We keep getting asked by home gyms and small personal-training studios for a plate-loaded leg press that also does hack squats. They have room for one machine, not two. One person has to switch it over without tools, and releasing an adjustment mustn't take more than a 50 N pull. It should carry 420 kg of plates and users up to 120 kg. Plates are the usual 2-inch kind: bores from 50.4 mm, up to 450 mm across. Give the sled at least 600 mm of travel and at least four places to park, worked by the user's own hands, sitting or standing. With no plates on, it shouldn't feel heavier than 25 kg, or beginners can't use it. The back should recline through 10 degrees or more, and I want 150 mm of plate storage on each side.

These rooms are small. Plates aside, keep it within 2.4 by 1.1 m of floor, and under 1.8 m high wherever the sled stands. It gets carried in by two people, so 140 kg in total at most and no section over 50 kg. Many will live in damp garages, anywhere from 5 to 40 °C.

We'd build about 500 a year, and I need the works cost under €850, so think hard before you ask for dies or precision parts. We're an ordinary gym-equipment maker: we cut, form, machine, weld, paint and upholster in house. The usual outside firms do castings, forgings, mouldings, plating, rubber, springs and heat treatment, and the catalogues cover the rest.

The designer's answer:

## What the legs and the plates do to the machine

I size for the full 420 kg of plates and for a 1,200 N user. The complete sled comes to 44 kg. On a 45° slope the push is (420 + 44) × 9.81 × 0.707 = 3.2 kN. In a squat the standing plate also takes part of the user's weight: 3,219 + 1,200 × 0.581 = 3.9 kN at its steepest setting, and 6% more at its flattest.

## Fitting two exercises into one slope

| Choice | Taken | Alternative, and why it loses |
|---|---|---|
| Motion | Sled on two straight tubes | A 1.2 m swinging arm turns 29° over 600 mm and tilts the foot surface with it |
| Running gear | Turned plastic rollers on stock bearings | Linear ball bushings need ground, hardened shafts and close alignment; the cost aim rules them out |
| Slope | 45°, resistance 0.71 of the weight | At 30°, matching 420 kg takes 420 × 0.707 / 0.5 = 594 kg of plates. At 60° the empty sled feels like 38 kg |
| Plates | One bar hung below the rails | Pegs outside the parking bars make the machine 2 × (345 + 480) = 1,650 mm wide |
| Parking | Turning bars with pegs, fixed beside the rails | Hooks on the sled carry their handles away from the seat, by 560 mm over five positions |
| Change-over | Footplate folds 90°, with a pad on its back | A lift-off plate and a separate pad must be stored |

The user sits low and leans on a back rest that lies over a large standing plate. For squats the footplate folds, the back rest turns over its top hinge, and the standing plate is free.

## Keeping a low-hung load on the rails

The plates hang 298 mm below the rail axis, while the footplate's top edge is 445 mm above it. Push and weight therefore tip the sled's upper end into the rails. With the lowest under-roller 514 mm from the top pair, that pair carries 3,219 × (743 + 133) / 514 = 5.5 kN, or 2.7 kN a roller. The lower end tries to lift, so four rollers run under the rails as well as six above.

The rails are 45 × 4 tube. One top roller at mid-span gives at most 2,743 × 1,558 / 4 = 1,068 Nm. Over 4,857 mm³ that is 220 MPa, against 355.

The rollers are acetal, 52 mm across with a 39 mm waist, hollowed to centre themselves on the tube. Nylon swells in damp and would loosen on its bearings. The lower axles clamp in slots, so they can be set 0.6 mm off the rail, or dropped to take a roller off sideways.

## Parking under a full load

Each 25 × 4 safety bar carries five 16 mm pegs at 140 mm pitch. A 40 mm square tube under the sled rests on one pair. Each peg takes 1.6 kN about 50 mm from the bar's axis: 80 Nm / 1,206 mm³ = 66 MPa of bending in the bar at most. The load runs down the bar into the rail bracket. A low handle serves the seated user, and a long loop the standing one. A ball plunger holds each bar open.

## Two pins that a foot must not shear

Both adjustments use the same spring-loaded pull pin, 11.9 mm across. The spring rate is about 0.9 N/mm. Pulled, the spring is 24 mm shorter than free, so it takes 22 N.

- **Footplate:** with the feet at its top edge, 340 mm above the pivot, the pin at 122 mm radius sees 3,219 × 340 / 122 = 8.97 kN. Two cheeks put it in double shear: 8,970 / 222 = 40 MPa.
- **Back and standing plate:** a telescopic strut has five holes at 26 mm. With the feet 500 mm up, it carries 3,916 × 500 / 378 = 5.2 kN. This pin is held on one side only, 6 mm from the inner tube's wall: 31,000 / 165 = 188 MPa, or 198 at the flattest setting. With the feet at the plate's top edge that grows to 198 × 600 / 500 = 238, against a yield of 340 for normalised C45. A 12 mm long reamed floor in the barrel guides it.

## Where the plates go

The sled's bar is 48 × 3 tube, which passes a 50.4 mm bore. It is 1,090 mm long, nearly all that the floor allows, and leaves 545 − 65 − 24 = 456 mm a side inside the rubber rings. With 276 mm a side it would hold an estimated 320 kg of ordinary cast plates at best, 100 kg short. With the plates pushed in to the collars, half the load, 2,060 N, centres at most 263 mm outside its socket: 2,060 × 263 / 4,493 = 121 MPa. It is bare stainless steel, so sliding plates have no coating to scrape off. Collars start the plates 65 mm from the middle, 27 mm clear of the rear upright.

## Made from stock at 500 a year

| Pieces | Material | Process | What it asks of the shape |
|---|---|---|---|
| Frame, sled and strut tubes | S355 | Saw, drill, MIG weld, powder coat | Stock sections; sleeves where bolts would crush a wall |
| Rails | S355 | Saw, drill, polish, hard chrome | No welds on the running face; aluminium cores bonded in after plating |
| Weight bar | 304 stainless | Saw, polish | Plain tube |
| Footplate, standing plate | S355, 3 mm | Turret press, brake | Raised bars from one small tool; open corners |
| Lugs, brackets, sector | S355 (clevises S235), mostly 5 to 8 mm | Laser; brake where bent | Flat profiles, simple bends |
| Handles, loops | S355 tube, 25 × 2.5 and 22 × 2.5 | Tube bender | One 45 mm radius |
| Rollers; bar bushes | Acetal; PA6 | Turn | Bearing seats open to each end |
| Pins; glands and knobs | C45; 11SMnPb30 | Turn, then zinc or chrome | Chamfers, thread reliefs |
| Pads | Plywood, foam, coated cloth | Rout, cover | Rebate for the hem |
| Back panel | ABS | Vacuum form, trim | Shallow bead, sloping sides |

Bought in: 6003 sealed bearings, flanged bronze bushes, urethane bumpers, ball plungers, tube plugs, the strut's liner, matting, labels and fasteners.

## Building it up the slope

1. Weld, coat and label the frames; build the rollers, pin cartridges and pads on the bench.
2. Bolt the spine to the base, then the rails to their bracket.
3. Roll the sled, with its rollers and upper pads, on from above.
4. Set in the safety bars, then close rails and bars with the rear stand and its top beam.
5. Add the weight carrier, footplate, seat, standing plate, seat handles, strut and back rest.
6. Set the lower rollers and tighten everything.

## Check against the brief

- **420 kg of plates:** strength to be tested; the sums above stay below yield. Capacity with ordinary cast plates still open: 456 mm a side hold 320 × 456 / 276 = 529 kg at best, and a best case doesn't show that 420 kg fits. Plates on sale must be measured: 420 kg fits as long as they take no more than 456 / 210 = 2.17 mm of bar per kilogram. Thicker ones would miss it, and the floor allows no longer bar.
- **120 kg user:** to be tested; sized for 1,200 N.
- **Plate fit:** bores met, 48 mm bar and pegs; 450 mm plates clear the upright, but not surely the parking pegs. Their rims come up to 298 − 225 = 73 mm below the rail axis, and the shut pegs reach down to 74 mm. The pegs that are to be sized for a drop must therefore reach only 66 mm: that still spans the flat of the square tube, and leaves 73 − 66 = 7 mm.
- **Travel:** met, 740 mm.
- **Parking:** met, five positions, with handles for sitting and standing.
- **Empty feel of 25 kg:** missed; 44 × 0.707 = 31 kg. The folding footplate and the pads cost this weight. Constant-force springs on the top beam must pull the sled up with 100 N, leaving 31 − 100 / 9.81 = 21 kg, so that the sled may still grow by 5 kg. Their size and fixings are to be worked out. They add cost, and their life under daily use is to be tested.
- **Recline:** met, 15.6°.
- **Storage:** met, 172 mm a side.
- **Floor:** width met, 1,096 mm over the weight bar's end plugs. Length met as a leg press, 2.13 m with the back at its flattest. For squats the turned-over back rest reaches about 2.25 m on the steepest setting, but about 2.44 and 2.49 m on the two flattest: missed there. Question to the buyer: may squats keep to the three steepest, which fit?
- **Height:** met, 1.58 m with the sled at the top.
- **Mass:** 128 kg as drawn; the complete sled is 44 kg. The other 128 − 44 = 84 kg unbolt into base, rails, bars, stand and standing plate; that each keeps within 50 kg isn't shown, and their masses are to be worked out. All to be checked again with the changes named here, which may add 140 − 128 = 12 kg in all.
- **Change-over without tools:** met, by pull pins and hinges.
- **50 N release:** met by sum for the pins while the plate they lock is held, 22 N; the parking handles are to be tested.
- **Damp, 5 to 40 °C:** to be tested; acetal, sealed bearings and coated steel serve it.
- **€850:** not costed; every part must be priced at 500 a year before release. Stock tube, turned rollers and sheet parts without large dies serve it.

Weak spots: the top rollers work close to acetal's limit, an estimated 109 MPa of contact pressure against 112, and a full load parked for weeks may leave flats. That is too close to pass on an estimate: pressure and creep at 40 °C are to be worked out, and the rollers given a closer groove or a larger diameter if they fail. A loaded sled dropped on to the pegs would bend them or their bars. I can't accept that. With the bars shut, a full sled can fall 140 − 16 − 40 = 84 mm on to the next pegs: pegs, bars, the square tube that lands on them and the weight bar must all stand this, with urethane to soften the blow. Sizes are to be worked out and drop-tested, and will add weight. Bars swung shut under a running sled could meet a fall of 303 + 280 = 583 mm, 3,219 × 0.583 = 1,880 J against 270 J, and I see no bar within the 140 kg that stops it. Labels beside the seat and on the top beam say to shut them only while the sled is held. A label prevents nothing, so this hazard stays open: a latch that keeps the bars from shutting under a moving sled must be designed. The storage pegs are powder coated and will scuff, then rust in damp; they must become stainless tube, like the weight bar.

## Until the pegs can catch a falling sled

The model below doesn't yet have the parts that stand a drop, the latch for the bars or the sled's springs. All hold up release: the first two for safety, the springs because the brief asks for a feel of 25 kg at most.

design.py (build123d, millimetres) builds the pieces and their assembly, and ends with product, the parts list, where each made piece names the folder of its shop programs. Its other words: bodies: what moves as one, the first standing still; joins: how the copies of a body hold; joints: a tree, each at 0 in the pose drawn; stops: copies that meet at the end of a range; loops: pins that close a linkage; couples: gears, screws, belts and cables; followers: pushed along until they touch; springs: their two ends; order: each copy with the way it comes from, and how far; show: about six seconds of the product at work; carries: the load of its use; yearly: how many are made in a year; spec: the ratings, loads, sizes and flows of such a product. Part 1 of 3:

FILE: design.py
from math import acos, asin, atan2, cos, degrees, hypot, radians, sin, sqrt, tan

from build123d import *


# Stock: box sections (width, depth, wall), round tubes (diameter, wall), bars (width, depth)
SIDE, BROAD, WALL = 45, 75, 2
BOX, WIDE, POST, PROP = (SIDE, SIDE, WALL), (BROAD, SIDE, WALL), (SIDE, BROAD, WALL), (60, SIDE, WALL)
BEARER, CATCH, STEM = (50, 25, WALL), (40, 40, WALL), (40, 20, WALL)
INNER, SLED_BOX, EDGE_BOX = (35, 35, WALL), (SIDE, SIDE, 3), (20, 20, WALL)
RAIL_TUBE, BAR_TUBE, HANDLE_TUBE, LOOP_TUBE = (45, 4), (25, 4), (25, 2.5), (22, 2.5)
PEG_TUBE = (48, 3)  # takes 2-inch Olympic plates, bore 50.4
RIB, FOOT_STRIP, SLEEVE_FOOT, BLOCK = (22, 5), (30, 5), (15, 20), (32, 32)
HALF = SIDE / 2
PLATE, THICK, HEAVY = 5, 6, 8
M8_HOLE, M10_HOLE, WELD_PLAY, BEND_R = 9, 11, 0.2, 45
CRUSH_TUBE, KEY_HOLE = (16, 2.5), 22  # sleeves that take the frame bolts' pull, and openings for the pad screws
CRUSH_HOLE = CRUSH_TUBE[0] + WELD_PLAY
SCREW_BOSS = (14, 9.5)  # tapped M8, where a wall is too thin for the thread
STRETCH, TIGHT = 0.6, 0.1  # interference of rubber, and of plastic

# Base, spine and rear stand
SHOE_WALL, SHOE_L, PLUG_LIP = 5, 45, 3
BASE_Z, BASE_TOP = SHOE_WALL + HALF, SHOE_WALL + SIDE
BASE_X, NOSE, BASE_END, CROSS_Y, PROP_Y = 262.5, 328, 651, 484, 577
CORNER_RUN = BASE_X - NOSE / 2
SIDE_Y = HALF + CORNER_RUN
HANDLE_Y, FLANGE_L, FLANGE_PITCH, SEAT_REACH = 346, 124, 88, 62
STAND_Y, FOOT_L, BEAM_L, BEAM_S = 1860, 850, 752, 1616
BRACE_X, BRACE_ANGLE, STORE_AT, STORE_L = 282, 53, 238, 200
SPINE_Y = CROSS_Y + HALF + PLATE
SPINE_L = STAND_Y - HALF - PLATE - SPINE_Y
BEAM_SEAT, NOSE_FOOT = (70, 22, 4), (78, SIDE, SHOE_WALL, 4)
RING_D, RING_W, RING_GRIP = 72, 24, 0.3

# The slope: x across, s up the rails from the bracket, n square to them
SLOPE, SLOPE_Y, SLOPE_Z = 45, 670, 221
RAILS = Pos(0, SLOPE_Y, SLOPE_Z) * Rot(SLOPE, 0, 0)
RAIL_X, RAIL_BOLTS, RAIL_END = 270, (24, 62), BEAM_S + SIDE - WALL
SEAT_N, SEAT_BEARERS, SEAT_BEARER_L = 6, (-25, -171), 500
BRACKET_W, BRACKET_N, BRACKET_R, BRACKET_LIP, BRACKET_ARM = 720, (-38, 50), 8, 32, 80
CORE_D, CORE_L = RAIL_TUBE[0] - 2 * RAIL_TUBE[1] - 0.3, 76
SADDLE_L, SADDLE_N, SADDLE_IN, CLAMP_N = 74, 40, RAIL_TUBE[0] + 2, 14
SADDLE_FLOOR, SADDLE_INNER_N = -RAIL_TUBE[0] / 2 - PLATE, 10
SHELF_W, SHELF_X = 40, 225  # rib across the back of the bracket
BUMPER, BUMPER_X, BUMPER_N = (44, 45, 10, 25), 198, 25  # diameter, height, stud and its length; behind the seat

# Safety bars
BAR_X, BAR_OPEN, STUD_D, STUD_H, STUD_PIN, THRUST = 330, 70, 28, 8, 24, 3
BAR_S = THICK + STUD_H + THRUST
LEVER_S, BLOCK_L, LEVER_OUT, LEVER_ANGLE, LEVER_LEG = 62, 30, 22, 82, 112
LOOP_S, LOOP_L, LOOP_OUT = 340, 446, 132
PEG_D, PEG_REACH, PEG_PITCH, PEGS = 16, 74, 140, 5
STOP_D, STOP_REACH, STOP_S = 12, 37, 26  # pin that ends the bar's swing
BUSH_D, BUSH_FLANGE, BUSH_LIP, BUSH_BORE, BUSH_LEAD = 34, 46, 12, BAR_TUBE[0] + 0.6, 3
BUSH_NECK, BUSH_BARB, BUSH_NOSE, BUSH_HOLLOW = (BUSH_D - 0.2, 2.5), BUSH_D + 0.7, (BUSH_D - 1, 8), 30  # snaps into the beam's wall
# A ball plunger under each lever block meets its corner from 45 degrees on. Past 60 it presses the bar on to its open stop;
# short of that the bar runs free and falls shut by its weight
DETENT, DETENT_BALL, DETENT_STROKE, DETENT_X, DETENT_N = (16, 24), 10, 3.5, BAR_X + 6, -22.5
LABEL, LABEL_S = (32, 80, 0.3), sum(SEAT_BEARERS) / 2  # on the seat tubes, between the bearers, and on the top beam

# Sled
SLED_X, SLED_N, SLED_S, SLED_L = 209.5, 35.5, 543, 767
SLED_TOP, SLED_UNDER = SLED_N + HALF, SLED_N - HALF
CROSS_S, BACK_BEARER_S, BACK_BEARER_L, NECK_L = (698, 1150), 982, 404, 205
ROLLER_D, ROLLER_WAIST, ROLLER_L, ROLLER_BORE = 52, 39, 68, 25
ROLLER_N = (RAIL_TUBE[0] + ROLLER_WAIST) / 2
UPPER_S, LOWER_S, ROLLER_PLAY = (624, 929, 1234), (720, 1098), 0.6
BEARING, RACE_OUT = (17, 35, 10), 22.8  # 6003
BOSS_D, BOSS_L, STUB_L, AXLE_SCREW, AXLE_THREAD, AXLE_WASHER = 20, 51, ROLLER_L - 0.5, 12, 19, (26, 4)
ROLLER_SEAT = BEARING[1] - 0.15  # in acetal, which hardly swells, the bearings stay tight when warm and damp
HANGER_L, CATCH_L, CATCH_N = 88, 690, -50
# The lower axles are clamped in slots: they are set to the rail, or let down so that any roller comes off sideways
TAIL_D, TAIL_L, TAIL_THREAD, AXLE_COLLAR, HANGER_SLOT, SLOT_UP, SLOT_DOWN = 16, 70, 28, 28, 16.5, 2, 9
LOWER_N, ROLLER_GAP = -ROLLER_N - ROLLER_PLAY, RAIL_X - ROLLER_L / 2 - SLED_X - HALF
HANGER_ENDS = SLED_UNDER - LOWER_N - SLOT_UP, SLED_UNDER - LOWER_N + SLOT_DOWN
HANGER_TUBE, HANGER_SPACER_L = (AXLE_COLLAR, 5), SIDE - 2 * WALL - 0.5
CATCH_S = LOWER_S[0] - (BROAD + CATCH[0]) / 2
BUFFER_L, BUFFER_BOLT, BUFFER_N = 45, 21, SLED_UNDER - HEAVY
BUFFER_S = SLED_S - PLATE - BUFFER_L
ARM_X, ARM_S, ARM_L, ARM_FOOT = 143, 1145, 289, 65
GRAB_N, GRAB_X, GRAB_LEAN = 169, 240, 25
POST_END, SOCKET_TOP, HORN_Z, HORN_BACK, POST_BOLTS, RING_X = 720, 805, 613, 10, (785, 740), 470
SOCKET_T, SOCKET_IN, SOCKET_DEEP, SOCKET_EAR = 3, BROAD + 3, 50, 34
HORN_COLLAR, COLLAR_X = 80, 65  # keeps the plates 27 clear of the upright
HORN_L = 2 * (COLLAR_X + 480)  # with its plugs, just within 1.1 m of floor
POST_TOP = (RAILS * Pos(0, CROSS_S[1], SLED_UNDER)).position
HORN_Y = POST_TOP.Y + HORN_BACK

# Flip footplate, about its pivot
FLIP_S, FLIP_N, FOLD, LUG_X, LUG_FOOT = 877, 105, 90, 205, (32, 54)
FOOTPLATE_W, FOOTPLATE_H, FOOTPLATE_T, FOOTPLATE_R, FOOTPLATE_LIPS = 422, 313, 3, 5, (33, 47)
FOOTPLATE_FACE, FOOTPLATE_EDGE = 13, 27
LIP_RIB, SPINE_BAR, PAD_RIB, PAD_RIB_L = (30, 30, 2.5), (40, 15), (30, 15, 1.5), 170  # frame between the plate and its pad
FOLD_BUFFER = (40, 20, 8, 20)  # under the back bearer; the sector's heel lands on it when the plate is folded
SECTOR_R, LOCK_R, LOCK_ANGLE, SECTOR_TAIL, LOCK_BOLT_X, STRIP_L = 143, 122, 217, 228, 60, 106
LOCK_S, LOCK_N = FLIP_S + LOCK_R * cos(radians(LOCK_ANGLE)), FLIP_N + LOCK_R * sin(radians(LOCK_ANGLE))
CROSS_FACE = CROSS_S[0] + BROAD / 2
NOSE_GAP, NOSE_N = 1.5, 76  # the sector's nose stands off the cross tube, so that the pin takes the load
TREAD_L, TREAD_W, TREAD_H, TREAD_STEP = 24, 6, 1.2, 25

# Platform: u up the plate from its hinge, w toward the user
HINGE_Y, TILT, PLATFORM_W, PLATFORM_TOP, PLATFORM_FACE, PLATFORM_LIP, SKIN = 404, 54.5, 580, 600, 20, 28, 3
SLEEVE_D, SLEEVE_L, STRUT_SLEEVE_L, PIVOT_BUSH, PIVOT_PLAY = 24, 40, 54, (18, 14, 22, 2), 0.6
PIVOT_SHAFT, SPACER_BORE = 14, 10.2  # each pivot bolt clamps a steel spacer, on which the bushes turn
KNUCKLE = SLEEVE_L + 2 * PIVOT_BUSH[3] + PIVOT_PLAY
HINGE_Z, PLATFORM_L, DECK_W = BASE_TOP + SLEEVE_D / 2, PLATFORM_TOP - SLEEVE_D / 2, PLATFORM_FACE - SKIN
RIB_U, RIB_ANGLE, RIB_OFFSET, RIB_LEAN, STRUT_U = 310, 37.5, 146, 10, 488
CLEVIS_H, CLEVIS_W, CLEVIS_IN = 35, 40, 59
BRIDGE_W, BRIDGE_U = 140, (RIB_U + RIB_OFFSET + RIB[1] / 2, PLATFORM_TOP - SKIN - EDGE_BOX[0])
OUTER_BELOW, OUTER_TOP, INNER_END, INNER_ABOVE, STRUT_PIN, STRUT_PITCH, STRUT_HOLES = 17, 248, 150, 21, 182, 26, 5
LINER_L, LINER_LIP, GLIDE = 52, 3, 6
LIMIT_AT, LIMIT_SLOT = 188, 9  # a screw runs in a slot at the back and keeps the strut together
BARB_D, BARB_H, BARB_AT = 8, 0.7, 42  # button that snaps the liner into the strut
BACK_U, BACK_PLATE, BACK_PLATE_DROP, BACK_PLATE_T, PANEL = 690, (130, 162), 5, 4, 2
PANEL_INSET, BEAD_INSET, BEAD_W, BEAD_H = 8, 10, 11, 2.5
BEAD_FROM_HINGE = SLEEVE_D / 2 + BACK_PLATE_T - BEAD_H
MAT_T, MAT_INSET = 1.5, 10
BACK_W = PLATFORM_FACE + MAT_T + TREAD_H - BEAD_FROM_HINGE

# Pull pin, from the foot of its barrel
PIN_D, PIN_OUT, PIN_HOLE, LOCK_HOLE, STEM_D = 12, 20, 12.5, 13, 8
BARREL_D, BARREL_L, BARREL_FLOOR, BARREL_BORE, GLAND_THREAD = 20, 42, 12, 14.5, (16, 1.5)
COLLAR, GLAND_IN, GLAND_RELIEF, GLAND_HEAD, GLAND_AF = 3, 10, 2.5, 5, 19
PIN_PLAY, GLAND_BORE = 0.1, 9.5  # the barrel's reamed floor alone guides the pin, and the stem stands free in the gland
KNOB_D, KNOB_H, KNOB_RIM, KNOB_THREAD = 33, 22, (12, 16), 11
SPRING_D, SPRING_WIRE, SPRING_FREE, SPRING_POCKET = 11, 0.9, 36, 12
FLATS_AF, FLATS_L, FLATS_AT = 6, 6, BARREL_L  # for a spanner on the stem; they come out of the gland when the pin is pulled
PIN_STROKE = BARREL_L - GLAND_IN - BARREL_FLOOR - COLLAR
SPRING_L = PIN_STROKE + SPRING_POCKET

# Grips
GRIP_D, GRIP_L, TRIM_D, RING_L, CAP_L, CAP_END, GRIP_FROM, SET_SCREW, LEVER_GRIP_L = 32, 145, 35, 14, 20, 4, 3, 4, 112
LEG = GRIP_FROM + RING_L + GRIP_L + CAP_L - CAP_END

# Pads: right half of the outline, corner radius, screws, height, and the border's own seam where it shows
BOARD, PAD_H, CLOTH, HEM, T_NUT = 15, 50, 1, 18, (10, 22, 1.5)
PAD_EDGE, SEAM_INSET, SEAM_H, WELT_R = 8, 10, 3, 3
SEAT = ([(235, -210), (235, 55)], 30, [(x, s) for x in (150, -150) for s in SEAT_BEARERS], PAD_H, (233, -85))
BACK = ([(160, -570), (160, -290), (88, 152)], 40, [(x, u) for x in (45, -45) for u in (54, -64)], PAD_H)
UPPER = ([(212, 925), (176, 1112), (108, 1112), (106, 1280), (76, 1356)], 25, [(130, BACK_BEARER_S), (-130, BACK_BEARER_S), (0, 1225), (0, 1290)], PAD_H)
FOOT = ([(206, 35), (206, 302)], 25, [(x, y) for x in (97, -97) for y in (72, 231)], 42)
SHOULDER = ([(50, 176), (50, 354)], 22, [(0, 215), (0, 315)], PAD_H, (0, 352))

X, Y, Z = Vector(1, 0, 0), Vector(0, 1, 0), Vector(0, 0, 1)


def polar(length, angle):
    return length * cos(radians(angle)), length * sin(radians(angle))


def slope_z(y, n):
    """Height at y of the plane that lies n above the rails."""
    return SLOPE_Z + (y - SLOPE_Y) * tan(radians(SLOPE)) + n / cos(radians(SLOPE))


def frame(origin, z=Z, x=None):
    return Plane(origin, x_dir=x, z_dir=z).location


S, N = Vector(0, *polar(1, SLOPE)), Vector(0, *polar(1, SLOPE + 90))
U, W = Vector(0, *polar(1, 180 - TILT)), Vector(0, *polar(1, 90 - TILT))
FLIP = RAILS * Pos(0, FLIP_S, FLIP_N)
FOOTPLATE = FLIP * frame((0, -FOOTPLATE_FACE, FOOTPLATE_EDGE), -Y, X)
PLATFORM = frame((0, HINGE_Y, HINGE_Z), W, -X)
BACK_HINGE = PLATFORM * Pos(0, BACK_U, BACK_W)
STRUT_FOOT, STRUT_HEAD = Vector(0, HALF, BASE_TOP + CLEVIS_H), (PLATFORM * Pos(0, STRUT_U, DECK_W - PLATE - CLEVIS_H)).position
STRUT_L, STRUT_WAY = (STRUT_HEAD - STRUT_FOOT).length, (STRUT_HEAD - STRUT_FOOT).normalized()
STRUT = frame(STRUT_FOOT, STRUT_WAY, X)
SHORT, LONG = OUTER_TOP + LINER_LIP + SLEEVE_D / 2 - STRUT_L, 20


# Features and stock shapes

def holes(d, way, points, depth=None):
    """Drills the piece in hand at the points, from the side 'way'."""
    with Locations(*[Plane(p, z_dir=way) for p in points]):
        Hole(d / 2, depth)


def stock(section, length, start=0, end=0, bevels=(0, 0)):
    """Box section or flat bar along z, its ends mitred toward x and bevelled toward y."""
    w, h, *wall = section
    with BuildPart() as p:
        with BuildSketch(Plane.XY.offset(-w)):
            if wall:
                RectangleRounded(w, h, 2 * wall[0])
                RectangleRounded(w - 2 * wall[0], h - 2 * wall[0], wall[0], mode=Mode.SUBTRACT)
            else:
                Rectangle(w, h)
        extrude(amount=length + 2 * w)
        for z, mitre, bevel, keep in zip((0, length), (start, end), bevels, (Keep.TOP, Keep.BOTTOM)):
            split(bisect_by=Plane((0, 0, z), z_dir=(-tan(radians(mitre)), -tan(radians(bevel)), 1)), keep=keep)
    return p.part


def turned(*steps):
    """A revolved piece from its half section, as (diameter, z) corners."""
    with BuildPart() as p:
        with BuildSketch(Plane.XZ):
            with BuildLine():
                Polyline([(d / 2, z) for d, z in steps], close=True)
            make_face()
        revolve(axis=Axis.Z)
    return p.part


def ring(d, bore, length):
    return turned((bore, 0), (d, 0), (d, length), (bore, length))


def pipe(section, length):
    return ring(section[0], section[0] - 2 * section[1], length)


def drilled(blank, *sets):
    """A blank with sets of holes: (diameter, side, points, depth if not through)."""
    with BuildPart() as p:
        add(blank)
        for each in sets:
            holes(*each)
    return p.part


def pad_carrier(section, length, stations):
    """Box section whose -y wall is screwed to a pad, through openings in the other."""
    points = [(0, section[1] / 2, z) for z in stations]
    return drilled(stock(section, length), (M8_HOLE, Y, points), (KEY_HOLE, Y, points, 2 * WALL))


def plate(w, h, t, r=3, d=0, points=()):
    with BuildPart() as p:
        with BuildSketch():
            RectangleRounded(w, h, r)
            if points:
                with Locations(*points):
                    Circle(d / 2, mode=Mode.SUBTRACT)
        extrude(amount=t)
    return p.part


def lug(left, right, high, r, d, t):
    """A plate that stands on a base from left to right, rounded about its hole."""
    def touch(x, way):
        return Vector(polar(r, degrees(atan2(-high, x)) + way * degrees(acos(r / hypot(x, high)))))
    with BuildPart() as p:
        with BuildSketch():
            with BuildLine():
                Polyline(touch(left, -1), (left, -high), (right, -high), touch(right, 1))
                ThreePointArc(touch(right, 1), (0, r), touch(left, -1))
            make_face()
            Circle(d / 2, mode=Mode.SUBTRACT)
        extrude(amount=t)
    return p.part


def channel(width, t, r, side):
    """A U of sheet on z = 0, its flanges cut to the sketch 'side' (y, z)."""
    with BuildPart() as p:
        with BuildSketch(Plane.XZ):
            with Locations((0, 100)):
                RectangleRounded(width, 200, r + t)
                RectangleRounded(width - 2 * t, 200 - 2 * t, r, mode=Mode.SUBTRACT)
        extrude(amount=200, both=True)
        with BuildSketch(Plane.YZ):
            add(side)
        extrude(amount=width, both=True, mode=Mode.INTERSECT)
    return p.part


def bent(section, *corners):
    """Tube bent through corners in the xy plane."""
    with BuildPart() as p:
        with BuildLine() as path:
            FilletPolyline(*corners, radius=BEND_R)
        with BuildSketch(Plane(corners[0], z_dir=Vector(corners[1]) - Vector(corners[0]))):
            Circle(section[0] / 2)
            Circle(section[0] / 2 - section[1], mode=Mode.SUBTRACT)
        sweep(path=path.wire())
    return p.part


def cope(d):
    """How far from the axis of the safety bar a round of diameter d is sawn before it is notched."""
    return round(sqrt(BAR_TUBE[0] ** 2 - d ** 2) / 2 + 0.6, 1)


def lip(edge, out, length, high, t, r):
    """Turns an edge of the sheet in hand down through a right angle."""
    with BuildPart() as p:
        with BuildSketch(Plane(Vector(edge) - Z * (r + t), x_dir=out, z_dir=out.cross(Z))):
            Circle(r + t)
            Circle(r, mode=Mode.SUBTRACT)
            Rectangle(r + t, r + t, align=Align.MIN, mode=Mode.INTERSECT)
            with Locations((r, 0)):
                Rectangle(t, high - r - t, align=(Align.MIN, Align.MAX))
        extrude(amount=length / 2, both=True)
    add(p.part)


def emboss(places, t=0):
    """Raises a tread bar at each place of the sheet in hand; in metal of thickness t, it is hollow behind."""
    with BuildPart() as bar:
        with BuildSketch():
            SlotOverall(TREAD_L + 2 * TREAD_H, TREAD_W + 2 * TREAD_H)
        extrude(amount=TREAD_H, taper=45)
    add([at * bar.part for at in places])
    if t:
        add([at * Pos(0, 0, -t) * bar.part for at in places], mode=Mode.SUBTRACT)


def tread_field(width, length):
    """(x, y, angle) of the bars on a face."""
    nx, ny = int(width / 2 / TREAD_STEP - 1), int(length / 2 / TREAD_STEP - 1)
    return [(i * TREAD_STEP, length / 2 + j * TREAD_STEP, 45 if j % 2 else -45) for j in range(-ny, ny + 1) for i in range(-nx, nx + 1) if (i + j) % 2]


def tread_row(length):
    n = int(length / 4 / TREAD_STEP)
    return [(2 * i + 1) * TREAD_STEP for i in range(-n, n)]


# Base

def make_nose_tube():
    return stock(BOX, NOSE, -22.5, 22.5)


def make_corner_tube():
    return stock(BOX, CORNER_RUN * sqrt(2), -22.5, 22.5)


def make_base_side():
    return drilled(stock(BOX, BASE_END - SIDE_Y, -22.5), (CRUSH_HOLE, X, [(0, 0, HANDLE_Y - SIDE_Y + k * FLANGE_PITCH / 2) for k in (1, -1)]))


def make_base_cross():
    return drilled(stock(BOX, 2 * BASE_X - SIDE), (CRUSH_HOLE, X, [(0, 0, BASE_X - HALF + k * FLANGE_PITCH / 2) for k in (1, -1)]))


def make_crush_sleeve():
    return pipe(CRUSH_TUBE, SIDE)


def make_seat_prop():
    return stock(PROP, slope_z(PROP_Y, SEAT_N - BROAD / 2) - BASE_TOP, 0, SLOPE)


def make_seat_tube():
    return stock(WIDE, ((RAILS * Pos(0, 0, SEAT_N)).position.Z - BASE_TOP) / S.Z, 0, 90 - SLOPE)


def make_seat_bearer():
    return pad_carrier(BEARER, SEAT_BEARER_L, {SEAT_BEARER_L / 2 + x for x, _ in SEAT[2]})


def make_rail_bracket():
    low, high = BRACKET_N
    rest = -HANDLE_TUBE[0] / 2  # the safety lever lies on this edge
    with BuildSketch() as side:
        Polygon((low, 0), (high, 0), (high, BRACKET_LIP), (rest, BRACKET_LIP), (rest, BRACKET_ARM), (low, BRACKET_ARM), align=None)
        fillet(side.vertices().filter_by(lambda v: v.Y > 0), 4)
    return drilled(channel(BRACKET_W, THICK, BRACKET_R, side.sketch), (M10_HOLE, Z, [(k * BUMPER_X, BUMPER_N, 0) for k in (1, -1)]))

def shelf_blank():
    end = BRACKET_W / 2 - THICK
    half = [(end, 0), (end, SADDLE_L), (SHELF_X, SADDLE_L), (SHELF_X - 2 * (SADDLE_L - SHELF_W), SHELF_W)]
    with BuildPart() as p:
        with BuildSketch():
            add(outline((half, BRACKET_R), 0))
            with Locations(*[(k * RAIL_X, s - THICK) for k in (1, -1) for s in RAIL_BOLTS]):
                Circle(M10_HOLE / 2, mode=Mode.SUBTRACT)
        extrude(amount=THICK)
    return p.part


DETENT_HOLES = [(k * DETENT_X, LEVER_S - THICK, 0) for k in (1, -1)]


def make_bracket_shelf():  # backs the saddles, the bar studs and the bumpers
    return drilled(shelf_blank(), (DETENT[0], Z, DETENT_HOLES))


def make_rail_saddle():  # a channel round the foot of the rail
    def side(top):
        with BuildSketch() as s:
            Rectangle(SADDLE_L, top - SADDLE_FLOOR, align=(Align.CENTER, Align.MIN))
            fillet(s.vertices().group_by(Axis.Y)[-1], 14 if top > CLAMP_N else 4)
        return channel(SADDLE_IN + 2 * PLATE, PLATE, BRACKET_R, s.sketch)
    with BuildPart() as p:
        add(side(SADDLE_N))
        split(bisect_by=Plane.YZ)
        add(side(SADDLE_INNER_N))
        holes(M10_HOLE, Z, [(0, s - THICK - SADDLE_L / 2, 0) for s in RAIL_BOLTS])
        holes(SCREW_BOSS[0] + WELD_PLAY, X, [(SADDLE_IN / 2, 0, CLAMP_N - SADDLE_FLOOR)], 2 * PLATE)
    return p.part


def make_screw_boss():
    return ring(SCREW_BOSS[0], 8, SCREW_BOSS[1])

def make_bar_stud():  # pivot in the bore of the safety bar
    pin, top = BAR_TUBE[0] - 2 * BAR_TUBE[1] - 0.5, STUD_H + THRUST + STUD_PIN
    return turned((0, 0), (STUD_D, 0), (STUD_D, STUD_H), (pin, STUD_H), (pin, top - 1), (pin - 2, top), (0, top))


def make_clevis():
    with BuildSketch() as side:
        Rectangle(CLEVIS_W, CLEVIS_H, align=(Align.CENTER, Align.MIN))
        with Locations((0, CLEVIS_H)):
            Circle(CLEVIS_W / 2)
    return drilled(channel(CLEVIS_IN + 2 * PLATE, PLATE, PLATE, side.sketch), (10.5, X, [(0, 0, CLEVIS_H)]))


def make_pivot_sleeve():
    return ring(SLEEVE_D, PIVOT_BUSH[0], SLEEVE_L)


def make_pivot_spacer():
    return ring(PIVOT_SHAFT - 0.1, SPACER_BORE, KNUCKLE)


def make_shoe():
    outside, pitch = SIDE + 2 * SHOE_WALL, 6
    with BuildPart() as p:
        with BuildSketch():
            RectangleRounded(outside, outside, 3)
        extrude(amount=-SHOE_L)
        with BuildSketch(Plane.XY.offset(-SHOE_WALL)):
            RectangleRounded(SIDE - STRETCH, SIDE - STRETCH, 2 * WALL)
        extrude(amount=-SHOE_L, mode=Mode.SUBTRACT)
        with BuildSketch():
            with GridLocations(outside, pitch, 2, 8):
                Rectangle(3, 2.5)
        extrude(amount=-SHOE_L, mode=Mode.SUBTRACT)
        with GridLocations(0, pitch, 1, 8):
            Box(outside, 2.5, 3, mode=Mode.SUBTRACT)
    return p.part


def make_nose_foot():
    return plate(*NOSE_FOOT)


def make_flange():
    return plate(FLANGE_L, SIDE, PLATE, 5, M10_HOLE, [(k * FLANGE_PITCH / 2, 0) for k in (1, -1)])


def make_spine():
    return stock(BOX, SPINE_L)


def make_rail():
    return drilled(pipe(RAIL_TUBE, RAIL_END - THICK), (M10_HOLE, X, [(0, 0, s - THICK) for s in (*RAIL_BOLTS, BEAM_S + HALF)]))


def make_rail_core():  # keeps the bolts from crushing the rail; set in with retaining compound after plating
    bar = turned((0, 0), (CORE_D, 0), (CORE_D, CORE_L - 1), (CORE_D - 2, CORE_L), (0, CORE_L))
    return drilled(bar, (M10_HOLE, X, [(0, 0, s - THICK) for s in RAIL_BOLTS]))


# Rear stand

def make_rear_foot():
    return drilled(stock(BOX, FOOT_L), (CRUSH_HOLE, X, [(0, 0, (FOOT_L + k * FLANGE_PITCH) / 2) for k in (1, -1)]))


def make_upright():
    return stock(POST, slope_z(STAND_Y, -BROAD / 2 - BEAM_SEAT[2]) - BASE_TOP, 0, SLOPE)


def make_brace():
    return stock(BOX, (BRACE_X - BROAD / 2) / cos(radians(BRACE_ANGLE)), BRACE_ANGLE - 90, BRACE_ANGLE)


def make_storage_peg():
    return pipe(PEG_TUBE, STORE_L)


def make_beam_seat():
    w, h, t = BEAM_SEAT
    with BuildPart() as p:
        with BuildSketch():
            Rectangle(w, t, align=Align.MIN)
            Rectangle(t, h, align=Align.MIN)
        extrude(amount=BROAD)
    return p.part


def make_top_beam():
    def at(x, y=0):
        return [(0, y, BEAM_L / 2 + k * x) for k in (1, -1)]
    return drilled(stock(WIDE, BEAM_L), (RAIL_TUBE[0] + 1, Y, at(RAIL_X, HALF), 2 * WALL), (BUSH_D, Y, at(BAR_X, HALF), 2 * WALL), (CRUSH_HOLE, X, at(RAIL_X)))


RAIL_SLEEVE_L = (BROAD - RAIL_TUBE[0] - 0.6) / 2


def make_rail_sleeve():  # carries the bolt's pull from the beam's wall to the rail
    return pipe(CRUSH_TUBE, RAIL_SLEEVE_L)


def make_bar_bush():  # the safety bar runs free in it
    (neck, wall), (nose, deep) = BUSH_NECK, BUSH_NOSE
    with BuildPart() as p:
        add(turned((BUSH_BORE, 0), (BUSH_HOLLOW, 0), (BUSH_HOLLOW, -deep), (nose, -deep), (BUSH_BARB, -wall - 0.5), (BUSH_BARB, -wall), (neck, -wall), (neck, 0),
                   (BUSH_FLANGE, 0), (BUSH_FLANGE, BUSH_LIP), (BUSH_BORE + 2 * BUSH_LEAD, BUSH_LIP), (BUSH_BORE, BUSH_LIP - BUSH_LEAD)))
        fillet(p.edges().group_by(Axis.Z)[-1].sort_by(SortBy.RADIUS)[-1], 3)
    return p.part


def make_plate_ring():  # is pushed along its peg by hand, and cushions the plates
    with BuildPart() as p:
        add(ring(RING_D, PEG_TUBE[0] - RING_GRIP, RING_W))
        fillet(p.edges().filter_by(GeomType.CIRCLE).group_by(SortBy.RADIUS)[-1], 4)
    return p.part


# Safety bars

def make_safety_bar():
    return pipe(BAR_TUBE, RAIL_END - 2 - BAR_S)


def make_lever_block():
    with BuildPart() as p:
        with BuildSketch():
            RectangleRounded(*BLOCK, 2)
            Circle((BAR_TUBE[0] + WELD_PLAY) / 2, mode=Mode.SUBTRACT)
        extrude(amount=BLOCK_L)
    return p.part


LEVER_KNEE = Vector(LEVER_OUT + BEND_R * tan(radians(LEVER_ANGLE / 2)), 0)
LEVER_WAY = Vector(polar(1, -LEVER_ANGLE))
LEVER_END = LEVER_KNEE + LEVER_WAY * (LEVER_KNEE.X - LEVER_OUT + LEVER_LEG)


def make_safety_lever():
    return bent(HANDLE_TUBE, (0, 0), LEVER_KNEE, LEVER_END)


LOOP = (cope(LOOP_TUBE[0]), 0), (LOOP_OUT, 0), (LOOP_OUT, LOOP_L), (cope(LOOP_TUBE[0]), LOOP_L)


def make_safety_loop():
    return drilled(bent(LOOP_TUBE, *LOOP), (BAR_TUBE[0], Y, [(0, 0, 0)]))


def peg(d, reach):
    return drilled(turned((0, cope(d)), (d, cope(d)), (d, reach - 1), (d - 2, reach), (0, reach)), (BAR_TUBE[0], X, [(0, 0, 0)]))


def make_catch_peg():
    return peg(PEG_D, PEG_REACH)


def make_stop_pin():
    return peg(STOP_D, STOP_REACH)


def make_peg_gusset():
    long, foot = PEG_REACH - BAR_TUBE[0] / 2 - 6, 36
    with BuildPart() as p:
        with BuildSketch() as s:
            Polygon((0, 0), (foot, 0), (foot, 8), (9, 12), (7, long), (0, long), align=None)
            fillet(s.vertices().filter_by(lambda v: v.X > 0 and v.Y > 0), 4)
        extrude(amount=THICK)
    return p.part


def make_lever_grip():
    bore, d, end = HANDLE_TUBE[0] - STRETCH, GRIP_D - 1, LEVER_GRIP_L
    ribs = [corner for z in range(10, end - 10, 4) for corner in ((d - 1, z), (d, z + 1), (d, z + 2), (d - 1, z + 3))]
    return turned((bore, 0), (d + 4, 0), (d + 6, 1), (d + 6, 5), (d - 1, 8), *ribs, (d - 1, end - 8), (d + 4, end - 6), (d + 4, end - 1), (d + 2, end),
                  (0, end), (0, end - CAP_END), (bore, end - CAP_END))


# Handles

GRAB_ROOT = ARM_X - HALF
SEAT_HANDLE, SHOULDER_HANDLE = [((0, 0), (out, 0), (out, BEND_R + LEG)) for out in (SEAT_REACH, GRAB_X - GRAB_ROOT)]
TRIM_BORE = HANDLE_TUBE[0] + 0.4
GRIP_TUBE = (GRIP_D, (GRIP_D - HANDLE_TUBE[0] + STRETCH) / 2)


def make_seat_handle():
    return bent(HANDLE_TUBE, *SEAT_HANDLE)


def make_shoulder_handle():
    return bent(HANDLE_TUBE, *SHOULDER_HANDLE)


def make_grip():
    return pipe(GRIP_TUBE, GRIP_L)


def trim(length, floor):
    bore = TRIM_BORE
    inside = [(0, length), (0, length - floor), (bore, length - floor)] if floor else [(bore, length)]
    body = turned((bore, 0), (TRIM_D - 1, 0), (TRIM_D, 0.5), (TRIM_D, length - 1), (TRIM_D - 2, length), *inside)
    return drilled(body, (SET_SCREW, X, [(TRIM_D / 2, 0, RING_L / 2)], TRIM_D / 2))


def make_grip_ring():
    return trim(RING_L, 0)


def make_grip_cap():
    return trim(CAP_L, CAP_END)


# Sled

def make_sled_side():  # the axles lie above the middle
    return drilled(stock(SLED_BOX, SLED_L), (BOSS_D + WELD_PLAY, Y, [(ROLLER_N - SLED_N, 0, s - SLED_S) for s in UPPER_S]), (CRUSH_HOLE, X, [(0, 0, BUFFER_BOLT)]))


def make_lower_cross():
    return drilled(make_upper_cross(), (CRUSH_HOLE, Y, [(0, 0, SLED_X - HALF + k * LOCK_BOLT_X) for k in (1, -1)]))


def make_upper_cross():
    return stock(WIDE, 2 * SLED_X - SIDE)


def make_hanger():  # carries a lower roller
    with BuildPart() as p:
        add(stock(WIDE, HANGER_L))
        with BuildSketch(Plane((0, 0, sum(HANGER_ENDS) / 2), x_dir=Z, z_dir=Y)):
            SlotCenterToCenter(SLOT_UP + SLOT_DOWN, HANGER_SLOT)
        extrude(amount=SIDE, both=True, mode=Mode.SUBTRACT)
    return p.part


def make_hanger_spacer():  # takes the nut's pull between the hanger's walls
    return pipe(HANGER_TUBE, HANGER_SPACER_L)


def make_catch_tube():
    return stock(CATCH, CATCH_L)


def stub(*shank):
    """Seat for two 6003 bearings, tapped M12, on a shank given as (diameter, z) corners."""
    seat, floor = BEARING[0] - 0.02, STUB_L - AXLE_THREAD
    return turned(*shank, (BOSS_D, 0), (seat, 0), (seat, STUB_L - 1), (seat - 2, STUB_L), (AXLE_SCREW, STUB_L),
                  (AXLE_SCREW, floor), (10.2, floor), (10.2, floor - 3), (0, floor - 6))


def make_axle():  # welded on the inboard side, away from the seat
    return stub((0, -BOSS_L), (BOSS_D, -BOSS_L))


TAIL_END = -ROLLER_GAP - TAIL_L


def make_lower_axle():
    return stub((0, TAIL_END), (TAIL_D - 3, TAIL_END), (TAIL_D, TAIL_END + 1.5), (TAIL_D, -ROLLER_GAP), (AXLE_COLLAR, -ROLLER_GAP), (AXLE_COLLAR, -1), (BOSS_D, -1))


def make_roller():
    seat, deep, r, end = ROLLER_SEAT, BEARING[2], ROLLER_D / 2, ROLLER_L
    hollow, wrap = RAIL_TUBE[0] / 2 + 1.5, 30  # the groove cradles the rail, then runs out to the rims
    dr, dz = polar(hollow, wrap)
    flank = ROLLER_WAIST / 2 + hollow - dr
    run_out = (r - flank) / (1 - cos(radians(wrap)))
    land = end / 2 - dz - run_out * sin(radians(wrap))
    with BuildPart() as p:
        with BuildSketch(Plane.XZ):
            with BuildLine():
                Polyline((r, land), (r, 1.5), (r - 1.5, 0), (seat / 2, 0), (seat / 2, deep), (ROLLER_BORE / 2, deep), (ROLLER_BORE / 2, end - deep),
                         (seat / 2, end - deep), (seat / 2, end), (r - 1.5, end), (r, end - 1.5), (r, end - land))
                RadiusArc((r, end - land), (flank, end / 2 + dz), run_out)
                RadiusArc((flank, end / 2 + dz), (flank, end / 2 - dz), -hollow)
                RadiusArc((flank, end / 2 - dz), (r, land), run_out)
            make_face()
        revolve(axis=Axis.Z)
    return p.part


SPACER_TUBE = (22, 2)


def make_roller_spacer():  # between the inner races
    return pipe(SPACER_TUBE, ROLLER_L - 2 * BEARING[2])


def make_axle_washer():  # its step bears on the inner race alone
    (d, t), bore, step = AXLE_WASHER, AXLE_SCREW + 0.5, SPACER_TUBE[0]
    return turned((bore, 0), (step, 0), (step, 1), (d, 1), (d, t), (bore, t))


def make_back_bearer():
    tube = pad_carrier(BEARER, BACK_BEARER_L, [BACK_BEARER_L / 2 + x for x, _ in UPPER[2][:2]])
    return drilled(tube, (SCREW_BOSS[0] + WELD_PLAY, Y, [(0, BEARER[1] / 2, BACK_BEARER_L / 2)], 2 * WALL))


NECK_S = CROSS_S[1] - BROAD / 2


def make_neck_bearer():  # under the head of the upper pad
    return pad_carrier(BEARER, NECK_L, [s - NECK_S for _, s in UPPER[2][2:]])


def make_arm_foot():
    return plate(ARM_FOOT, ARM_FOOT, THICK, 6)


ARM_N = SLED_TOP + THICK


def make_shoulder_arm():
    return drilled(pad_carrier(BOX, ARM_L, [n - ARM_N for _, n in SHOULDER[2]]), (HANDLE_TUBE[0] + WELD_PLAY, X, [(0, 0, GRAB_N - ARM_N)]))


def make_pivot_lug():
    return lug(-16, 30, FLIP_N - SLED_TOP - PLATE, 16, 10.5, HEAVY)


def make_lug_foot():
    return plate(*LUG_FOOT, PLATE)


def make_weight_post():
    return drilled(stock(POST, POST_TOP.Z - POST_END, 0, SLOPE), (CRUSH_HOLE, X, [(0, 0, z - POST_END) for z in POST_BOLTS]))


HORN_DEEP = SOCKET_T + HALF + HORN_BACK


def socket_blank():  # about the bar; its web lies on the front of the post
    top, knee = SOCKET_TOP - HORN_Z, POST_END - HORN_Z
    with BuildSketch() as side:
        Polygon((-SOCKET_EAR, 0), (top, 0), (top, SOCKET_DEEP), (knee, SOCKET_DEEP), (SOCKET_EAR, HORN_DEEP + SOCKET_EAR), (-SOCKET_EAR, HORN_DEEP + SOCKET_EAR), align=None)
        fillet(side.vertices().group_by(Axis.Y)[-1], 25)
    return drilled(channel(SOCKET_IN + 2 * SOCKET_T, SOCKET_T, SOCKET_T + 1, side.sketch), (M10_HOLE, Z, [(0, z - HORN_Z, 0) for z in POST_BOLTS]))


def make_weight_socket():
    return drilled(socket_blank(), (PEG_TUBE[0] + WELD_PLAY, X, [(0, 0, HORN_DEEP)]))


def make_horn_collar():
    return ring(HORN_COLLAR, PEG_TUBE[0] + 2 * WELD_PLAY, PLATE)


def make_weight_bar():
    return pipe(PEG_TUBE, HORN_L)


def make_buffer_block():  # bears on the cap of the sled side; the bolt only keeps it there
    return stock(BOX, BUFFER_L)


BUFFER_PLATE = (54, SLED_S + 2 * BUFFER_BOLT - BUFFER_S)


def make_buffer_plate():
    return plate(*BUFFER_PLATE, HEAVY, 4, M10_HOLE, [(0, BUFFER_PLATE[1] / 2 - BUFFER_BOLT)])


def make_buffer_cap():
    return plate(SIDE, SIDE, PLATE, 2 * WALL)


def make_buffer_spacer():
    return ring(30, M10_HOLE, HEAVY)


# Footplate and its lock

FOOTPLATE_TREADS = [(x, y, a) for x, y, a in tread_field(FOOTPLATE_W, FOOTPLATE_H)
                    if min(hypot(x - u, y - v) for u, v in FOOT[2]) > 24 and (abs(x) > 30 or y > STRIP_L + 25)]
FOOTPLATE_ROWS = [(x, 34, 45) for x in tread_row(FOOTPLATE_W)] + [(x - TREAD_STEP, 23, -45) for x in tread_row(FOOTPLATE_W)[1:]]  # x, down the top lip, angle


def make_footplate():
    bend = FOOTPLATE_R + FOOTPLATE_T
    with BuildPart() as p:
        with Locations((0, FOOTPLATE_H / 2, -FOOTPLATE_T / 2)):
            Box(FOOTPLATE_W, FOOTPLATE_H - 2 * bend, FOOTPLATE_T)
        for y, out, high in zip((bend, FOOTPLATE_H - bend), (-Y, Y), FOOTPLATE_LIPS):
            lip((0, y, 0), out, FOOTPLATE_W, high, FOOTPLATE_T, FOOTPLATE_R)
        holes(M8_HOLE, Z, FOOT[2])
        emboss([Pos(x, y) * Rot(0, 0, a) for x, y, a in FOOTPLATE_TREADS]
               + [frame((x, FOOTPLATE_H, -down), Y, X) * Rot(0, 0, a) for x, down, a in FOOTPLATE_ROWS], FOOTPLATE_T)
    return p.part


LIP_RIB_L, SPINE_FROM = FOOTPLATE_W - 12, FOOTPLATE_T + LIP_RIB[0]


def make_lip_rib():  # inside the lower edge, from pivot to pivot
    return stock(LIP_RIB, LIP_RIB_L)


def make_footplate_spine():  # right behind the sector strip; its bevel clears the bend of the top lip
    return stock(SPINE_BAR, FOOTPLATE_H - FOOTPLATE_T - SPINE_FROM - SPINE_BAR[1] / 2 * tan(radians(2 * RIB_LEAN)), bevels=(0, -2 * RIB_LEAN))


def make_footplate_rib():  # a pad screw passes through it
    return drilled(stock(PAD_RIB, PAD_RIB_L), (M8_HOLE, Y, [(0, 0, FOOT[2][0][0] - SPINE_BAR[0] / 2)]))


def make_sector_strip():
    return stock(FOOT_STRIP, STRIP_L)

def make_sector():  # about the pivot
    root, nose, heel = -FOOTPLATE_FACE - FOOT_STRIP[1], CROSS_FACE + NOSE_GAP - FLIP_S, SLED_TOP - FOLD_BUFFER[1] - FLIP_N
    top = (root, sqrt(SECTOR_R ** 2 - root ** 2))
    with BuildPart() as p:
        with BuildSketch():
            with BuildLine():
                ThreePointArc(top, (-SECTOR_R, 0), polar(SECTOR_R, 203))
                Polyline(polar(SECTOR_R, 203), (nose, 14 - NOSE_N), (nose, -NOSE_N), polar(SECTOR_R, SECTOR_TAIL),
                         (heel, -sqrt(SECTOR_R ** 2 - heel ** 2)), (heel, -NOSE_N), (root, -27), top)
            make_face()
            with Locations(polar(LOCK_R, LOCK_ANGLE), polar(LOCK_R, LOCK_ANGLE - FOLD)):
                Circle(LOCK_HOLE / 2, mode=Mode.SUBTRACT)
        extrude(amount=HEAVY)
    return p.part


def make_sleeve_foot():
    return stock(SLEEVE_FOOT, SLEEVE_L - 8)


LOCK_GAP = HEAVY + 2


def make_lock_plate():  # bolted under the cross tube
    return plate(2 * LOCK_BOLT_X + 40, BROAD + 2, HEAVY, 3, M10_HOLE, [(k * LOCK_BOLT_X, 0) for k in (1, -1)])


def make_lock_cheek():  # about the pin; its tail runs under the lock plate
    neck, high, r, deep, tail = CROSS_FACE + 1 - LOCK_S, LOCK_N - SLED_UNDER, 16, 35, 70
    with BuildPart() as p:
        add(lug(neck, r, high, r, PIN_HOLE, PLATE))
        with BuildSketch(Pos(neck, -high)):
            Polygon((0, 0), (0, -HEAVY), (-tail, -HEAVY), (-tail, -2 * HEAVY), (-10, -deep), (25, -deep), (r - neck, 0), align=None)
        extrude(amount=PLATE)
    return p.part

def make_pin_barrel():
    tapped = BARREL_L - GLAND_IN - 3
    return turned((PIN_D, 0), (BARREL_D, 0), (BARREL_D, BARREL_L), (GLAND_THREAD[0], BARREL_L), (GLAND_THREAD[0], tapped),
                  (BARREL_BORE, tapped), (BARREL_BORE, BARREL_FLOOR), (PIN_D, BARREL_FLOOR))


PLUNGER_END = BARREL_L + GLAND_HEAD + 0.5 + KNOB_THREAD


def make_plunger():
    d, seat = PIN_D - PIN_PLAY, BARREL_FLOOR + COLLAR
    with BuildPart() as p:
        add(turned((0, -PIN_OUT), (d - 2, -PIN_OUT), (d, 1 - PIN_OUT), (d, BARREL_FLOOR), (BARREL_BORE - 0.4, BARREL_FLOOR), (BARREL_BORE - 0.4, seat),
                   (STEM_D, seat), (STEM_D, PLUNGER_END - 0.8), (STEM_D - 1.6, PLUNGER_END), (2.3, PLUNGER_END), (0, PLUNGER_END - 2)))
        with Locations(*[(k * (FLATS_AF + STEM_D) / 2, 0, FLATS_AT) for k in (1, -1)]):
            Box(STEM_D, STEM_D, FLATS_L, mode=Mode.SUBTRACT)
    return p.part


def make_pin_spring():  # the coil is drawn as its envelope
    return ring(SPRING_D, SPRING_D - 2 * SPRING_WIRE, SPRING_L)


def make_pin_gland():
    d, bore, pocket = GLAND_THREAD[0], GLAND_BORE, SPRING_D + 0.5
    with BuildPart() as p:
        with BuildSketch():
            RegularPolygon(GLAND_AF / 2, 6, major_radius=False)
            Circle(bore / 2, mode=Mode.SUBTRACT)
        extrude(amount=GLAND_HEAD)
        add(turned((bore, 0), (bore, -GLAND_IN), (d - 2, -GLAND_IN), (d, 1 - GLAND_IN), (d, -GLAND_RELIEF), (d - 2, -GLAND_RELIEF), (d - 2, 0)))
        holes(pocket, -Z, [(0, 0, -GLAND_IN)], SPRING_POCKET)
    return p.part


def make_pin_knob():
    r, tapped = KNOB_D / 2, KNOB_THREAD + 2
    with BuildPart() as p:
        with BuildSketch(Plane.XZ):
            with BuildLine():
                Polyline((0, KNOB_H), (0, tapped + 6), (3.4, tapped + 4), (3.4, tapped), (STEM_D / 2, tapped), (STEM_D / 2, 0), (8, 0), (8, 3))
                RadiusArc((8, 3), (r, KNOB_RIM[0]), 12)
                Line((r, KNOB_RIM[0]), (r, KNOB_RIM[1]))
                RadiusArc((r, KNOB_RIM[1]), (3, KNOB_H), -24)
                Line((3, KNOB_H), (0, KNOB_H))
            make_face()
        revolve(axis=Axis.Z)
    return p.part


# Platform, strut and back hinge

PLATFORM_ROW, PLATFORM_ROW_ANGLE = 19, 15
TOP_TREADS = [x for x in tread_row(PLATFORM_W) if abs(x) > STEM[0]]


def make_platform_tread():
    bend = 2 * SKIN
    wide, long = PLATFORM_W - 2 * bend, PLATFORM_L - bend
    with BuildPart() as p:
        with Locations((0, long / 2, -SKIN / 2)):
            Box(wide, long, SKIN)
        lip((0, long, 0), Y, wide, PLATFORM_LIP, SKIN, SKIN)
        row = [frame((x, PLATFORM_L, -PLATFORM_ROW), Y, X) for x in TOP_TREADS]
        for k in (1, -1):
            lip((k * wide / 2, long / 2, 0), X * k, long, PLATFORM_LIP, SKIN, SKIN)
            row += [frame((k * PLATFORM_W / 2, long / 2 + y, -PLATFORM_ROW), X * k, Y) for y in tread_row(long)]
        emboss([at * Rot(0, 0, PLATFORM_ROW_ANGLE) for at in row], SKIN)
    return p.part


def make_platform_mat():
    with BuildPart() as p:
        with BuildSketch(Pos(0, PLATFORM_L / 2)):
            RectangleRounded(PLATFORM_W - 2 * MAT_INSET, PLATFORM_L - 2 * MAT_INSET, MAT_INSET)
        extrude(amount=MAT_T)
        emboss([Pos(x, y, MAT_T) * Rot(0, 0, a) for x, y, a in tread_field(PLATFORM_W, PLATFORM_L)])
    return p.part


def make_clevis_bridge():
    return plate(BRIDGE_W, BRIDGE_U[1] - BRIDGE_U[0], PLATE)


CROSS_RIB_L = 2 * (RIB_OFFSET / tan(radians(RIB_ANGLE)) - RIB[1] / 2 / sin(radians(RIB_ANGLE)))
HINGE_RIB_L, CORNER_RIB_L, TOP_RIB_L = 2 * BASE_X - KNUCKLE - 4, 110, PLATFORM_W - 4 * SKIN
RIB_END, RIB_SHORT = PLATFORM_W / 2 - SKIN, RIB[0] / 2 * tan(radians(RIB_LEAN))  # the ribs' ends lean, to clear the bend of the lips
DIAGONAL_L, CROSSING = 2 * (RIB_END / cos(radians(RIB_ANGLE)) - RIB_SHORT), RIB[1] / 2 / sin(radians(2 * RIB_ANGLE))


def make_diagonal_rib():
    return stock(RIB[::-1], DIAGONAL_L, RIB_ANGLE, RIB_ANGLE, (RIB_LEAN, -RIB_LEAN))


def make_half_rib():  # two of them make the other diagonal
    return stock(RIB[::-1], DIAGONAL_L / 2 - CROSSING, 90 - 2 * RIB_ANGLE, -RIB_ANGLE, (0, -RIB_LEAN))


def make_cross_rib():
    return stock(RIB[::-1], CROSS_RIB_L, RIB_ANGLE - 90, 90 - RIB_ANGLE)


def make_hinge_rib():
    return stock(RIB[::-1], HINGE_RIB_L)


def make_corner_rib():  # laps the hinge rib and carries on to the side edge
    return stock(RIB[::-1], CORNER_RIB_L, bevels=(RIB_LEAN, 0))


def make_top_rib():  # behind the upper edge; it carries the hinge stem
    return stock(EDGE_BOX, TOP_RIB_L)


def make_hinge_stem():
    reach = BACK_U - PLATFORM_TOP
    return drilled(stock(STEM, reach - 8), (SLEEVE_D, X, [(0, 0, reach)]))


def make_back_plate():
    with BuildPart() as p:
        with BuildSketch():
            with Locations((0, -BACK_PLATE_DROP)):
                RectangleRounded(*BACK_PLATE, 10)
            RectangleRounded(KNUCKLE + 2, 14, 3, mode=Mode.SUBTRACT)  # clears the middle sleeve
            with Locations(*BACK[2]):
                Circle(M8_HOLE / 2, mode=Mode.SUBTRACT)
        extrude(amount=BACK_PLATE_T)
    return p.part


def make_strut_outer():
    return drilled(stock(BOX, OUTER_BELOW + OUTER_TOP), (SLEEVE_D + WELD_PLAY, X, [(0, 0, OUTER_BELOW)]), (PIN_HOLE, X, [(HALF, 0, OUTER_BELOW + STRUT_PIN)], 2 * WALL),
                   (BARB_D + 0.2, -X, [(-HALF, 0, OUTER_BELOW + OUTER_TOP - BARB_AT)], 2 * WALL),
                   (SCREW_BOSS[0] + WELD_PLAY, Y, [(0, HALF, OUTER_BELOW + LIMIT_AT)], 2 * WALL))


SLOT_ENDS = LIMIT_AT - INNER_END - LONG + (LIMIT_SLOT - 8) / 2, round(LIMIT_AT - INNER_END - SHORT) + 2


def make_strut_inner():
    with BuildPart() as p:
        add(stock(INNER, STRUT_L + INNER_ABOVE - INNER_END))
        holes(SLEEVE_D + WELD_PLAY, X, [(0, 0, STRUT_L - INNER_END)])
        holes(LOCK_HOLE, X, [(INNER[0] / 2, 0, STRUT_PIN - INNER_END + i * STRUT_PITCH) for i in range(STRUT_HOLES)], 2 * WALL)
        with BuildSketch(Plane((0, INNER[1] / 2, sum(SLOT_ENDS) / 2), x_dir=Z, z_dir=Y)):
            SlotCenterToCenter(SLOT_ENDS[1] - SLOT_ENDS[0], LIMIT_SLOT)
        extrude(amount=-2 * WALL, mode=Mode.SUBTRACT)
    return p.part


def make_strut_sleeve():
    return ring(SLEEVE_D, PIVOT_BUSH[0], STRUT_SLEEVE_L)


def make_strut_spacer():
    return ring(PIVOT_SHAFT - 0.1, SPACER_BORE, CLEVIS_IN)


def make_strut_liner():
    outside, inside = SIDE - 2 * WALL, INNER[0] + 0.8
    with BuildPart() as barb:
        with BuildSketch(Plane((1 - outside / 2, 0, -BARB_AT), z_dir=-X)):
            Circle(BARB_D / 2)
        extrude(amount=1 + BARB_H)
        split(bisect_by=Plane((-outside / 2 - BARB_H, 0, BARB_D / 4 - BARB_AT), z_dir=(6, 0, 1)))  # lead-in
    with BuildPart() as p:
        add(plate(SIDE + 1, SIDE + 1, LINER_LIP, 4))
        with BuildSketch():
            RectangleRounded(outside, outside, WALL)
        extrude(amount=-LINER_L, taper=0.5)
        with BuildSketch() as bore:
            RectangleRounded(inside, inside, WALL)
        extrude(amount=-LINER_L, taper=-1, mode=Mode.SUBTRACT)
        extrude(bore.sketch, amount=LINER_LIP, mode=Mode.SUBTRACT)
        add(barb.part)
    return p.part


# Pads

def outline(pad, inset):
    half, r = pad[:2]
    with BuildSketch() as s:
        Polygon(*half, *[(-x, y) for x, y in half[::-1]], align=None)
        fillet(s.vertices(), r)
        if inset:
            offset(amount=-inset)
    return s.sketch


def cushion(pad, inset, base):
    """The upholstered shape: a border, and a top panel sewn to it along a seam."""
    with BuildPart() as p:
        for step, top, r in (0, pad[3] - SEAM_H, PAD_EDGE), (SEAM_INSET, pad[3], 1.8):
            with BuildSketch(Plane.XY.offset(base)):
                add(outline(pad, inset + step))
            extrude(amount=top - inset - base)
            fillet(p.faces().sort_by(Axis.Z)[-1].edges(), r - inset)
        border = p.faces().filter_by(Plane.XY).sort_by(Axis.Z)[-2]
        fillet(border.inner_wires()[0].edges(), 1 + inset)
        for x, y in pad[4:]:
            with BuildSketch(Pos(x, y, base)):
                Circle(WELT_R - inset)
            extrude(amount=pad[3] - SEAM_H - PAD_EDGE - inset - base)
    return p.part


def board(pad):  # the cover's hem lies in its rebate
    with BuildPart() as p:
        with BuildSketch():
            add(outline(pad, HEM + 1))
        extrude(amount=CLOTH)
        with BuildSketch(Plane.XY.offset(CLOTH)):
            add(outline(pad, CLOTH))
        extrude(amount=BOARD - CLOTH)
        holes(T_NUT[0], Z, pad[2])
    return p.part


def foam(pad):  # cut from slab
    with BuildPart() as p:
        with BuildSketch(Plane.XY.offset(BOARD)):
            add(outline(pad, CLOTH))
        extrude(amount=pad[3] - SEAM_H - CLOTH - BOARD)
        fillet(p.faces().sort_by(Axis.Z)[-1].edges(), PAD_EDGE)
        with BuildSketch(Plane.XY.offset(pad[3] - SEAM_H - CLOTH)):
            add(outline(pad, SEAM_INSET + 2 * CLOTH))
        extrude(amount=SEAM_H)
    return p.part
